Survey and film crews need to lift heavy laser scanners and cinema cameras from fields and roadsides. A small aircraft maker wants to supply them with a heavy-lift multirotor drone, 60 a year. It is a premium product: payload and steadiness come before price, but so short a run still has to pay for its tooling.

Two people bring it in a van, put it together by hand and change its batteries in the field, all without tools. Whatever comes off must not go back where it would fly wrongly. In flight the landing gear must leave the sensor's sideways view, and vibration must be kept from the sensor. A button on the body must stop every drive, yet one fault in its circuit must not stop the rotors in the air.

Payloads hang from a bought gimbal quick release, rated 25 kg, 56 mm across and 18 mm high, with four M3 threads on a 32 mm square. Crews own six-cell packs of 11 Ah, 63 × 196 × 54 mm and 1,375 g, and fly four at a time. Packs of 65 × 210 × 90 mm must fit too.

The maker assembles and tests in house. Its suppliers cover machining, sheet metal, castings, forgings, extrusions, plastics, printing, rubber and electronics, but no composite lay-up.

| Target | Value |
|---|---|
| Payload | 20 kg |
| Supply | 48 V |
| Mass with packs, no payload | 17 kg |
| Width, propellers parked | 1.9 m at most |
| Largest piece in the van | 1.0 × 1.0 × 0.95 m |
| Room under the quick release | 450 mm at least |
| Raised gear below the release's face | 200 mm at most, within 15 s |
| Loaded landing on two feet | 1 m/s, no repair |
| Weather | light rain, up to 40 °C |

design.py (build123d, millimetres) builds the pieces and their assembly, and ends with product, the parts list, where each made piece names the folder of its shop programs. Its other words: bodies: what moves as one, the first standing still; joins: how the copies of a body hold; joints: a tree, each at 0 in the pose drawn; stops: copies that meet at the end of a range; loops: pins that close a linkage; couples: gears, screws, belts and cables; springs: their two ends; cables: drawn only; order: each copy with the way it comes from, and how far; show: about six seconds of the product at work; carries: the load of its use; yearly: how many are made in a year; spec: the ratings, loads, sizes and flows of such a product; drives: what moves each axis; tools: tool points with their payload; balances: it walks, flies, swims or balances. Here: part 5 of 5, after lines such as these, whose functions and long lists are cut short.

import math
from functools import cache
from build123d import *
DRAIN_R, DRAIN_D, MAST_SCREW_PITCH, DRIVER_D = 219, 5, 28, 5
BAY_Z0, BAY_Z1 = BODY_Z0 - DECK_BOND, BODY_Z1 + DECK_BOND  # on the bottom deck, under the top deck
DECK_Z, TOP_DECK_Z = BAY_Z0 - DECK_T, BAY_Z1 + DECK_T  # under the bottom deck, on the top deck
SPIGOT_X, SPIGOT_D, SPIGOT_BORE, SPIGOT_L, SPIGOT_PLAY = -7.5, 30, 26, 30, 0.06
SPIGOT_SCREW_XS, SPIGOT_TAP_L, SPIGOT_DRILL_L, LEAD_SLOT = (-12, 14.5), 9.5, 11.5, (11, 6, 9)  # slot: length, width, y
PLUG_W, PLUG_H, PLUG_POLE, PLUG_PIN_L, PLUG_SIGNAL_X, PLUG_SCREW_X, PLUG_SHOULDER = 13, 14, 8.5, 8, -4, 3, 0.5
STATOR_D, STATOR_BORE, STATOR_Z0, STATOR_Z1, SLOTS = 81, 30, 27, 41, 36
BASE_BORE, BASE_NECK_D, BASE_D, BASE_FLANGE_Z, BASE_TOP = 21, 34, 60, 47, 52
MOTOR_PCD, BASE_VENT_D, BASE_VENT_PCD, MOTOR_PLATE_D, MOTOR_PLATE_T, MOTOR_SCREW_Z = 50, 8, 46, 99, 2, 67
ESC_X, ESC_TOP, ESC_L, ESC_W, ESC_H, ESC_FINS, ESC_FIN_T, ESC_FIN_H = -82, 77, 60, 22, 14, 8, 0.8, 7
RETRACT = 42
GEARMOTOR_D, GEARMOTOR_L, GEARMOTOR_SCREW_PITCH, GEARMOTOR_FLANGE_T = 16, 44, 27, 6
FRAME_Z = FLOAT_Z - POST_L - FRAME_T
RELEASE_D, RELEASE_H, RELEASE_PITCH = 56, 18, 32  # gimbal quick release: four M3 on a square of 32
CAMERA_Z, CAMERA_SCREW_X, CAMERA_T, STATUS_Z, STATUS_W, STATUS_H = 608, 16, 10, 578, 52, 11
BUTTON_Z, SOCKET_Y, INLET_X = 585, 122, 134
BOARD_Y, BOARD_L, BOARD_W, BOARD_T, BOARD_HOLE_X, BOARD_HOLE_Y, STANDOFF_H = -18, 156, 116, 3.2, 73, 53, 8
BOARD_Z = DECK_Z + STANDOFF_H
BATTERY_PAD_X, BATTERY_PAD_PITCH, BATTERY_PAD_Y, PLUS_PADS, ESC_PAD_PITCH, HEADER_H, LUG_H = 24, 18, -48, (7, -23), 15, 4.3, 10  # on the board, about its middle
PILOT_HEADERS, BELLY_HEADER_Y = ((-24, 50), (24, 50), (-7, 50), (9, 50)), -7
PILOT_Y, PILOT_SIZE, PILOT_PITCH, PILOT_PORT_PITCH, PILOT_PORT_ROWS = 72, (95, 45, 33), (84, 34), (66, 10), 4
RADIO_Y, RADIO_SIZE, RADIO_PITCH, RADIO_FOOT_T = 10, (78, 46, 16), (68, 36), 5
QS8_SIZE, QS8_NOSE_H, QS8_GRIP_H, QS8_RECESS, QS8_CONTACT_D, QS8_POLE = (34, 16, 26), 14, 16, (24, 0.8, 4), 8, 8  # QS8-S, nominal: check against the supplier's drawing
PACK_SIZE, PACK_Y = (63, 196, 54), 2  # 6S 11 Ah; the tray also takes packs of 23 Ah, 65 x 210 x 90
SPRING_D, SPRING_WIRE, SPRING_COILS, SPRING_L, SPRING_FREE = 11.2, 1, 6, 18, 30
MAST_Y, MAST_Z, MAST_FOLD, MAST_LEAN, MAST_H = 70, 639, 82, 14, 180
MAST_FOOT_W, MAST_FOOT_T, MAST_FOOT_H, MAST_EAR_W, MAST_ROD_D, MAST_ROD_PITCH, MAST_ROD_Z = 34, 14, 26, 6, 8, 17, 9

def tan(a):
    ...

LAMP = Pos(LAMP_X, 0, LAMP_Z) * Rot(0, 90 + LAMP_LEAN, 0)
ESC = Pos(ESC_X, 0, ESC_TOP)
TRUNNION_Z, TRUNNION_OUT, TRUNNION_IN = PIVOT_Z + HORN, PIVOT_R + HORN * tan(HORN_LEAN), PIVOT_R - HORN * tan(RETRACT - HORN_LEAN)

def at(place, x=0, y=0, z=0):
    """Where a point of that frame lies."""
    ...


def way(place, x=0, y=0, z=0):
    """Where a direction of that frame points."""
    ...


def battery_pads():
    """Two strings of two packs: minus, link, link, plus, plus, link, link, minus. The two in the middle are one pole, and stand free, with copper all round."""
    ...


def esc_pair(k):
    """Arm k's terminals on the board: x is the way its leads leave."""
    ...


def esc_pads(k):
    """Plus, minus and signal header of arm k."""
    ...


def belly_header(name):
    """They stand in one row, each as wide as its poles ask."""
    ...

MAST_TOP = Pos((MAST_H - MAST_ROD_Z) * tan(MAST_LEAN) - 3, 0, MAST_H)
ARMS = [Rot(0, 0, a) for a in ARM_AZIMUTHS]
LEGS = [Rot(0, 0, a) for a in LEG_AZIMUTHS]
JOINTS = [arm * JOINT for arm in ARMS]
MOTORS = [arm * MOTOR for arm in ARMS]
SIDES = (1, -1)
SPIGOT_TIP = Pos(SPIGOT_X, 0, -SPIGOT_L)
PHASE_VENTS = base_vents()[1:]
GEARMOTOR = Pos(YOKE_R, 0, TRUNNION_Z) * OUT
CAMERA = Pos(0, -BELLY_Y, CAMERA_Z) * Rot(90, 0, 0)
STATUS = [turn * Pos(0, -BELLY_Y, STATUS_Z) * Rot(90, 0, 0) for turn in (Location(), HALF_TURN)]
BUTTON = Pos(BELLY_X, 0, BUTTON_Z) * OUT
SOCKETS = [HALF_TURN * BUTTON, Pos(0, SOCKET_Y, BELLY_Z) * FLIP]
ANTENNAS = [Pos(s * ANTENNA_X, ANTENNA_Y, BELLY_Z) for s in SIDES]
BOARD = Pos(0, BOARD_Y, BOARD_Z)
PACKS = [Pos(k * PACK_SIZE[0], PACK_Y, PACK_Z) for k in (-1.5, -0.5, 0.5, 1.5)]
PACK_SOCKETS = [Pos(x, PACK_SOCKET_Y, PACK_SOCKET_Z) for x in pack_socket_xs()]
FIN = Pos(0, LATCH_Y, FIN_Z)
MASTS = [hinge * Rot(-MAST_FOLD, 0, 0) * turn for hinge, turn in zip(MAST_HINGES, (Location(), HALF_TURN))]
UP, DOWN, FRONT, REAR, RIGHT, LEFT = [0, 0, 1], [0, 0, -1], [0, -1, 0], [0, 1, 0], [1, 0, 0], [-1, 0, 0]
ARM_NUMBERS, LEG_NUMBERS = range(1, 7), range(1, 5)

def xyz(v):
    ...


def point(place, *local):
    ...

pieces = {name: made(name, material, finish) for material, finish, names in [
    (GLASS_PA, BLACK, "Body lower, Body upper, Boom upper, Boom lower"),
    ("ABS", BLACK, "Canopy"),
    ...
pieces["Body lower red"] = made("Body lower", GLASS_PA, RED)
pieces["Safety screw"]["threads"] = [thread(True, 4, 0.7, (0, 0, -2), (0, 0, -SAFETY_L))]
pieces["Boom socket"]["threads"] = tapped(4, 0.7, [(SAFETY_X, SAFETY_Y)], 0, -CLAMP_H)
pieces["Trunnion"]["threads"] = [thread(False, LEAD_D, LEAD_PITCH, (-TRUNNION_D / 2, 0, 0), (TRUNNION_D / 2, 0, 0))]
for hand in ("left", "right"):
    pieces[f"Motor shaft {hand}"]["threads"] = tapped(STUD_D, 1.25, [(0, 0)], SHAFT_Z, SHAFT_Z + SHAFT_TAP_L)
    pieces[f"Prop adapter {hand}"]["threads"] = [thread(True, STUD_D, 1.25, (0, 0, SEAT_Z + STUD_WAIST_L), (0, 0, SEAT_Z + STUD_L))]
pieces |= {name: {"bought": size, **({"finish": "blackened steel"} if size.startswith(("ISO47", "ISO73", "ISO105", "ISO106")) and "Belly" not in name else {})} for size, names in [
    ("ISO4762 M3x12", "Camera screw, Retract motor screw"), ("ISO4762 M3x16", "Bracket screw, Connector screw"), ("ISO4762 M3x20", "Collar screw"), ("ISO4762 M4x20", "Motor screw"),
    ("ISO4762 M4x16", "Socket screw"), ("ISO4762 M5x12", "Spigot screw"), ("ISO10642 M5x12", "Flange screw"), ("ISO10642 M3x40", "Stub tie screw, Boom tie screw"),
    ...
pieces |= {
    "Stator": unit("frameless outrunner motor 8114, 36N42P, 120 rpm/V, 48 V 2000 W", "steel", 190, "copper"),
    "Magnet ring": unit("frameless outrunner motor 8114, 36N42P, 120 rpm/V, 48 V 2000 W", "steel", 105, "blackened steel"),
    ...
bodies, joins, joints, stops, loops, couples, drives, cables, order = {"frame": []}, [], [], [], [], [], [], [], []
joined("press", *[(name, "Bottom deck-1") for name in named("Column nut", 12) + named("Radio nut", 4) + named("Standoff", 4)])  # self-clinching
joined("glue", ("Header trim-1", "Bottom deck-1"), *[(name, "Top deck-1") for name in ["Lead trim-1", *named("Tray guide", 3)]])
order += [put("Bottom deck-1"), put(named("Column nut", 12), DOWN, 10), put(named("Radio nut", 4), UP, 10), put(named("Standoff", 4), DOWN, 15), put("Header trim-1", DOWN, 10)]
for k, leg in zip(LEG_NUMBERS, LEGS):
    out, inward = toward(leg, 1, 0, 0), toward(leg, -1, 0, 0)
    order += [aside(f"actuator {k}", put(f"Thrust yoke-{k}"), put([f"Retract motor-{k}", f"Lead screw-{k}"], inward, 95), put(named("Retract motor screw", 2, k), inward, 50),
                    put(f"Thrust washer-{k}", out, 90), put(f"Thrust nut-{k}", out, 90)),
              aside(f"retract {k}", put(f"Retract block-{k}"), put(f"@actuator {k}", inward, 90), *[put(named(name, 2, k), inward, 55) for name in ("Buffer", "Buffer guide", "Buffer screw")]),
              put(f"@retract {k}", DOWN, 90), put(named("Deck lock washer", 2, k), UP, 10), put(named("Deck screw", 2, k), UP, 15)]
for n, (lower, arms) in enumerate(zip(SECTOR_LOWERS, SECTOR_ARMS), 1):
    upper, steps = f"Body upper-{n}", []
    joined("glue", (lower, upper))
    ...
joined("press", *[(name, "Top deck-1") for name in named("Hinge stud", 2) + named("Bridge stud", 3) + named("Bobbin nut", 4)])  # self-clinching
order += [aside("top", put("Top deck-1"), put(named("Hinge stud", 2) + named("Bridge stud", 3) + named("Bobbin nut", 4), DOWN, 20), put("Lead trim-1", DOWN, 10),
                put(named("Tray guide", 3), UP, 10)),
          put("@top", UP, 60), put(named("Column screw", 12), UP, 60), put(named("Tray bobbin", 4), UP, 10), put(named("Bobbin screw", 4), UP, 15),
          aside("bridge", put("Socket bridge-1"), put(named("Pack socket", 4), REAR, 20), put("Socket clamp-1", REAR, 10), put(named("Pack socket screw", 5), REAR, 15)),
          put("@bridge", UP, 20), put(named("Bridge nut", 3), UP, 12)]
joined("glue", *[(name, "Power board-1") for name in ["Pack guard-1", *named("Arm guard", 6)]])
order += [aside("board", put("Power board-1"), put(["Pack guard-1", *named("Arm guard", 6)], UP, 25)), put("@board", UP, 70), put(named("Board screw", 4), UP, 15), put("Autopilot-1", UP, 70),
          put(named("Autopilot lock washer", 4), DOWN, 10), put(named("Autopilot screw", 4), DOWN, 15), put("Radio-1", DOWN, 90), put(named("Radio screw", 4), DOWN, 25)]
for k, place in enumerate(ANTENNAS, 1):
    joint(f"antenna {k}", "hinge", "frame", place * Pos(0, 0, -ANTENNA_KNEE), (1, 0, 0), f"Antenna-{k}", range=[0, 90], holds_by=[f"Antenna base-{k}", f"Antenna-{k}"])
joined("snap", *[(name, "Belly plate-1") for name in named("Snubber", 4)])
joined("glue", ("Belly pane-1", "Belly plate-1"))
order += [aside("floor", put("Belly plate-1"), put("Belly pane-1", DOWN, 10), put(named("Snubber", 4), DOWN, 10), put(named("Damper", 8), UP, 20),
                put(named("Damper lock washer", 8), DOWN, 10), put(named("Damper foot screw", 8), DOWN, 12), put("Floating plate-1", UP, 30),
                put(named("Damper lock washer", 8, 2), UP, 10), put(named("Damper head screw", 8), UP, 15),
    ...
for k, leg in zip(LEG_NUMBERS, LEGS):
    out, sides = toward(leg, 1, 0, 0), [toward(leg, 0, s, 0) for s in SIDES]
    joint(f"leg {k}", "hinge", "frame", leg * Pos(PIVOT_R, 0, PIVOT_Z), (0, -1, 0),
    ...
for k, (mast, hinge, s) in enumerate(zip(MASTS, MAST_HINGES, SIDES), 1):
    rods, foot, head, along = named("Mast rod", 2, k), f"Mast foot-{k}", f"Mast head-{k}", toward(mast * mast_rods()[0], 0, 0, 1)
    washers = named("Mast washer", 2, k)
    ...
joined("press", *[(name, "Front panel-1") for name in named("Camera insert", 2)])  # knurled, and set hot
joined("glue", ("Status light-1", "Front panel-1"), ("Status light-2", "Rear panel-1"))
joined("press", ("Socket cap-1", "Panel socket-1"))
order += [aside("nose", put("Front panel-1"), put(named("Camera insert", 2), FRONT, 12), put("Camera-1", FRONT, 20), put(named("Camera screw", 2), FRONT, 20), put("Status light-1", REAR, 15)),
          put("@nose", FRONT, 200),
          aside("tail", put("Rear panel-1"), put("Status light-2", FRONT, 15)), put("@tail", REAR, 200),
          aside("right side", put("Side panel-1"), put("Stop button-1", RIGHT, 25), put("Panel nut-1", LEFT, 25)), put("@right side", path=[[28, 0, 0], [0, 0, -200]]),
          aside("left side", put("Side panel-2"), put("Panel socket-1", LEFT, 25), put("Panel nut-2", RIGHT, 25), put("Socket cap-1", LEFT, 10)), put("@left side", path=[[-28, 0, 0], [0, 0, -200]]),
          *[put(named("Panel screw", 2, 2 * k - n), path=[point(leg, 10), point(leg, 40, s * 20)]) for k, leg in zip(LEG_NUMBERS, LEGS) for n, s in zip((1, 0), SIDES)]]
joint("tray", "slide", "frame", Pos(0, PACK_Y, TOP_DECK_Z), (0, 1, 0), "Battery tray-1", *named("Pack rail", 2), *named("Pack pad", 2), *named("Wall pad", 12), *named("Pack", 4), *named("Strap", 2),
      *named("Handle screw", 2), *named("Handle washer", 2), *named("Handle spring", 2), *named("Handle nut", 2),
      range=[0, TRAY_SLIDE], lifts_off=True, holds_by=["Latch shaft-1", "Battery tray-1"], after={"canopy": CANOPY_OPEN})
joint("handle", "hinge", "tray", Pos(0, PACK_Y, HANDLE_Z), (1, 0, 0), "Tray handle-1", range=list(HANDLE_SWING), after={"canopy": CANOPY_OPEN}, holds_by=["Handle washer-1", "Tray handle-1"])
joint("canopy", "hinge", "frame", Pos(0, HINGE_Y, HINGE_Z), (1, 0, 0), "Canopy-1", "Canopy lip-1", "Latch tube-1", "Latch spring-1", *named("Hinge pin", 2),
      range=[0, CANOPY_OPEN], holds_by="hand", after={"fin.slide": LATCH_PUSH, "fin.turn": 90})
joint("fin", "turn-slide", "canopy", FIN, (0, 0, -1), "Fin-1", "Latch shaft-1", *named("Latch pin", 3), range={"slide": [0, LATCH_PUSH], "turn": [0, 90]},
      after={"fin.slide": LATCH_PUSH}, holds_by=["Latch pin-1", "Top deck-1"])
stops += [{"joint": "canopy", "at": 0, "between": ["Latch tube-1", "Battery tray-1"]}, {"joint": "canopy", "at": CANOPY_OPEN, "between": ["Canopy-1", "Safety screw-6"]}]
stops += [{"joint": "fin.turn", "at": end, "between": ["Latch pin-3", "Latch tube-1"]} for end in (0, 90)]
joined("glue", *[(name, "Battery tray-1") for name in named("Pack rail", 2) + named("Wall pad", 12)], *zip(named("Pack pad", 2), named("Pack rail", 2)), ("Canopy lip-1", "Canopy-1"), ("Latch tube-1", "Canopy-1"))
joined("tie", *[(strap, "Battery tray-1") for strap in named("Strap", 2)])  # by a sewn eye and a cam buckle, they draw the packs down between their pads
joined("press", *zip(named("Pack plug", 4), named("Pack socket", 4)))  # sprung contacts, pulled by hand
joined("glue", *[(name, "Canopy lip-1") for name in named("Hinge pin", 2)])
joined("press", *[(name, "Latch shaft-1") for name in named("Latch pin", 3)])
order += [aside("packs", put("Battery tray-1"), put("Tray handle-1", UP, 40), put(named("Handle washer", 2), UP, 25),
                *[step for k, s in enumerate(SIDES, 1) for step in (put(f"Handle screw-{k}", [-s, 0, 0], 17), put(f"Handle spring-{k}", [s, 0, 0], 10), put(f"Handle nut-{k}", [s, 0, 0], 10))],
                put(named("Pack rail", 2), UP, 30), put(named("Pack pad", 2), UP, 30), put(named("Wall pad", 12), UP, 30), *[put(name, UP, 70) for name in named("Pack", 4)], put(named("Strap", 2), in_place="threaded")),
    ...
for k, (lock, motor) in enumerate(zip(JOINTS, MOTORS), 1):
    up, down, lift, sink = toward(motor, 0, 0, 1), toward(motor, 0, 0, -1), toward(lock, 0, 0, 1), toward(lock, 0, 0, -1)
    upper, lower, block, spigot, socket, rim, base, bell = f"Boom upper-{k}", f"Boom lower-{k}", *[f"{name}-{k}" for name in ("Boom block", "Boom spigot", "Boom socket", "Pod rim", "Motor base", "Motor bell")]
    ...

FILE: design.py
# ---- Wiring
# 48 V, 240 A rated and 360 A peak: two strings of two packs, each through its own 200 A fuse and plug to bolted lugs on the power board; from there 40 A, 60 A peak,
#   to each speed controller, by the plug in its boom lock, where plus is on the safety screw's side in every arm.
#   Each controller feeds the three phases of its motor and the lamp of its pod; it finds the rotor from the windings, so there is no encoder and no brake.
#   It slows its rotor with 1.5 N m at the most; a seated propeller adapter lets go at 3.4.
# 5 V, 2 x 5 A: two regulators on the power board, each by its own lead to the autopilot; the second also feeds the status lights. The autopilot feeds the satellite receivers.
# 12 V, 5 A, for the link: a regulator for radio and camera, and through a fuse for the service socket.
# 12 V, 5 A, for the gear: a regulator for the four retracts alone, 1 A peak each, each through its own fuse; they have their own drivers and end switches.
# The payload socket has 48 V through a 2 A fuse. Its video and the camera's go through the board to the radio; it and the service socket are on the autopilot's CAN bus.
#   The autopilot's outputs pass through the power board to controllers and retracts.
# Stop: the button opens two contacts, each with its own lead and fed from its own 5 V rail through a resistor. Either holds the enable line up; with both open it cuts
#   all six controllers and the four retracts, whatever the autopilot asks. The autopilot reads both, and won't arm on one.
#   Each controller and retract hangs on the line through its own resistor, so that a short in one arm stops only that arm.
# Lugs, the plugs on the signal and phase leads, the braided sleeves through the boom locks, the service loops and the cable ties aren't drawn
POLES_FINISH, PACK_LEAD_D, ARM_LEAD_D, SIGNAL_D = ("#c81e1e rubber", "black rubber"), 6, 4.5, 2.5  # 8 AWG, 12 AWG


def cable(d, finish, body, *corners, beyond=None):
    """A lead through the corners, bent at 3.5 diameters; beyond: the corner from which it lies on the frame."""
    corners = [Vector(c) for c in corners]
    runs = [b - a for a, b in zip(corners, corners[1:])]
    cuts = [0, *[3.5 * d * tan(a.get_angle(b) / 2) for a, b in zip(runs, runs[1:])], 0]
    through = []
    for k, run in enumerate(runs):
        heading, room = run.normalized(), run.length - cuts[k] - cuts[k + 1]
        for along in (cuts[k], cuts[k] + room) if room > 1 else (run.length * cuts[k] / (cuts[k] + cuts[k + 1]),):
            through.append(["frame" if beyond and k >= beyond else body, xyz(corners[k] + heading * along), xyz(heading)])
    cables.append({"d": d, "finish": finish, "through": through})


def lead(*corners):
    cable(SIGNAL_D, "black rubber", "frame", *corners)


def on_board(spot, rise):
    return at(BOARD, *spot, BOARD_T + rise)


def pilot_port(x, row, rise=0):
    return (x * PILOT_PORT_PITCH[0] / 2, PILOT_Y + (row - (PILOT_PORT_ROWS - 1) / 2) * PILOT_PORT_PITCH[1], BAY_Z0 + 13 + rise)


def from_below(name, z):
    x, y = belly_header(name)
    return at(BOARD, x, y, -HEADER_H), (x, y + BOARD_Y, z)


for k, (arm, lock, motor) in enumerate(zip(ARMS, JOINTS, MOTORS), 1):
    boom, esc, end, tip = f"boom {k}", motor * ESC, ESC_L / 2, lock * SPIGOT_TIP
    *pads, header = esc_pads(k)
    for pad, side, finish in zip(pads, (-1, 1), POLES_FINISH):
        y, beside = side * PLUG_POLE, side * LEAD_SLOT[2]
        lug, run = on_board(pad, LUG_H), way(esc_pair(k), x=1)
        if k in (1, 6):  # outboard, then forward and back in, under the pack leads
            outer = (k == 1) == (side < 0)
            turn = lug + run * (31 + 9 * outer)
            corners = [turn, (turn.X, -74 - 4 * outer, 660), at(arm, 113 + 7 * outer, beside, 657), at(arm, 170, beside, 665)]
        else:
            corners = [lug + run * 24, at(arm, 125, beside, 665)]
        cable(ARM_LEAD_D, finish, "frame", lug, *corners, at(tip, 0, beside, -PLUG_H - 16), at(tip, 0, y, -PLUG_H))
        cable(ARM_LEAD_D, finish, boom, at(tip, 0, y, PLUG_H), at(lock, SPIGOT_X, beside, 12), at(lock, 4, beside, 38), at(arm, 470, beside, 747), at(esc, -end - 40, side * 7, 2), at(esc, -end, side * 7, -3.5))
    x, y = SPIGOT_X + PLUG_SIGNAL_X, LEAD_SLOT[2]
    lead(on_board(header, HEADER_H), on_board(header, 25), *[at(arm, 100, 20 * (1 if k == 6 else -1), 680)] * (k in (1, 6)), at(arm, 135, y, 676), at(lock, x, y, -SPIGOT_L - PLUG_H - 9), at(lock, x, y, -SPIGOT_L - PLUG_H))
    cable(SIGNAL_D, "black rubber", boom, at(lock, x, y, PLUG_H - SPIGOT_L), at(lock, x, y, 12), at(lock, 1, y, 43), at(arm, 470, y, 753), at(esc, -end - 40, 0, 4), at(esc, -end, 0, -3.5))
    for x, y in PHASE_VENTS:
        side = round(y / BASE_VENT_PCD * 2)
        cable(ARM_LEAD_D, "black rubber", boom, at(esc, end, side * 5.5, -6.5), *[at(motor, -18, side * 5.5, 68)] * abs(side),
              at(motor, x, y, 68), at(motor, x, y, STATOR_Z1))
    cable(1.5, "black rubber", boom, at(esc, end, 0, -3.2), at(motor, -22, 0, 73.8), at(motor, 38, 0, 60), at(motor, 54, 0, 59), at(motor * LAMP, z=-14), at(motor * LAMP, z=0.6))

HATCH_WAYS = ((50, -99, 697), (37, -106, 697), (24, -114, 697), (9, -116, 697))  # where the pack leads turn down, from the outermost in
for n, pad in enumerate(battery_pads()):
    pack, socket, across, side = PACKS[n // 2], PACK_SOCKETS[n // 2], (2 * (n % 2) - 1) * QS8_POLE, math.copysign(1, pad[0])
    finish, (x, y, z) = POLES_FINISH[across * side > 0], HATCH_WAYS[min(n, 7 - n)]  # plus lies inboard
    leaves, enters = at(pack, across, 14 - PACK_SIZE[1] / 2, PACK_SIZE[2]), at(socket, across, 0, QS8_SIZE[2] + QS8_GRIP_H)
    cable(PACK_LEAD_D, finish, "tray", leaves, (leaves.X, leaves.Y, enters.Z + 22), enters + Vector(0, 0, 22), enters, beyond=2)
    cable(PACK_LEAD_D, finish, "frame", at(socket, across), at(socket, across, 0, -16), (side * x, y, z), (pad[0], -96, BOARD_Z + BOARD_T + LUG_H), on_board(pad, LUG_H))

# The autopilot's sockets, from the front: both supplies; outputs and bus; a spare and the radio; both receivers
for header, (side, row) in zip(PILOT_HEADERS, ((-1, 0), (1, 0), (-1, 1), (1, 1))):
    lead(on_board(header, HEADER_H), on_board(header, 20 + 6 * row), *[(side * 22, PILOT_Y - 24, 682)] * row, pilot_port(side, row, 17 + 7 * row), pilot_port(side, row))
RADIO_Z, RADIO_FRONT, RADIO_BACK = DECK_Z - 8, RADIO_Y - RADIO_SIZE[1] / 2, RADIO_Y + RADIO_SIZE[1] / 2
lead(pilot_port(1, 2), pilot_port(1, 2, 17), (68, 62, 675), (68, 62, RADIO_Z), (62, RADIO_Y, RADIO_Z), (RADIO_SIZE[0] / 2, RADIO_Y, RADIO_Z))
lead(*from_below("radio", RADIO_Z), (belly_header("radio")[0], RADIO_FRONT, RADIO_Z))
lead(*from_below("camera", CAMERA_Z), at(CAMERA))
lead(*from_below("payload", 612), (0, SOCKET_Y, 612), at(SOCKETS[1], z=-18))
for name, place in (("stop A", BUTTON * Pos(0, 2)), ("stop B", BUTTON * Pos(0, -2)), ("service", SOCKETS[0])):
    lead(*from_below(name, BUTTON_Z), at(place, z=-50 + 12 * (name == "stop B")), at(place, z=-18))
for name, place in zip(("front light", "rear light"), STATUS):
    lead(*from_below(name, 603), at(place, 20, 603 - STATUS_Z, -27), at(place, 20, 0, -27), at(place, 20, 0, -7))
for k, leg in zip(LEG_NUMBERS, LEGS):
    lead(*from_below(f"retract {k}", 616), at(leg, 62, 0, 616), at(leg, 76, 0, TRUNNION_Z), at(leg * GEARMOTOR, z=-GEARMOTOR_L))
for k, (s, mast, antenna) in enumerate(zip(SIDES, MASTS, ANTENNAS), 1):
    lead((s * 30, RADIO_BACK, RADIO_Z), (s * 30, 70, RADIO_Z), at(antenna, z=46), at(antenna, z=8))
    cable(SIGNAL_D, "black rubber", f"mast {k}", at(mast * MAST_TOP, z=0.5), at(mast * MAST_TOP, z=-18), at(mast * MAST_TOP, -8, -s * 5.3, -40), at(mast, 0, -s * 5.3, MAST_FOOT_H + 6),
          at(mast, 0, -s * 5.3, -4), (s * DRAIN_R, MAST_Y - 24, 636), (s * DRAIN_R, 0, 635), (s * DRAIN_R, 0, 657), (s * 170, 16, 658), (s * 112, 16, 658), (s * 80, 60, 680),
          pilot_port(s, 3, 22), pilot_port(s, 3), beyond=4)

product = {
    "name": "Acecore heavy-lift hexacopter",
    "yearly": 60,
    "pieces": pieces,
    "bodies": bodies,
    "joins": joins,
    "joints": joints,
    "stops": stops,
    "loops": loops,
    "couples": couples,
    "drives": drives,
    "springs": [{"copy": "Latch spring-1", "from": ["canopy", point(FIN, 0, 0, -SPRING_L)], "to": ["fin", point(FIN)]}],
    "tools": [{"on": "Quick release-1", "at": [0, 0, FRAME_Z - RELEASE_H], "payload_kg": 20}],
    "carries": [{"on": ["Quick release-1"], "newtons": 196}],
    "balances": True,  # it flies
    "cables": cables,
    "order": order,
    "show": [{"move": {f"mast {k}": MAST_FOLD for k in (1, 2)}, "seconds": 1},
             {"move": {f"rotor {k}": 720 for k in ARM_NUMBERS}, "seconds": 1.5},
             {"move": {**{f"rotor {k}": 2520 for k in ARM_NUMBERS}, **{f"leg {k}": RETRACT for k in LEG_NUMBERS}}, "seconds": 2, "steady": True},
             {"move": {**{f"rotor {k}": 4320 for k in ARM_NUMBERS}, **{f"leg {k}": 0 for k in LEG_NUMBERS}}, "seconds": 2, "steady": True}],
    "spec": {"size": [1680, None, 851], "grams": 19900, "volts": 48, "loads": [{"on": "Motor base-1", "newtons": 120, "way": UP, "at": point(MOTORS[0], 0, 0, BASE_TOP)}]},
}
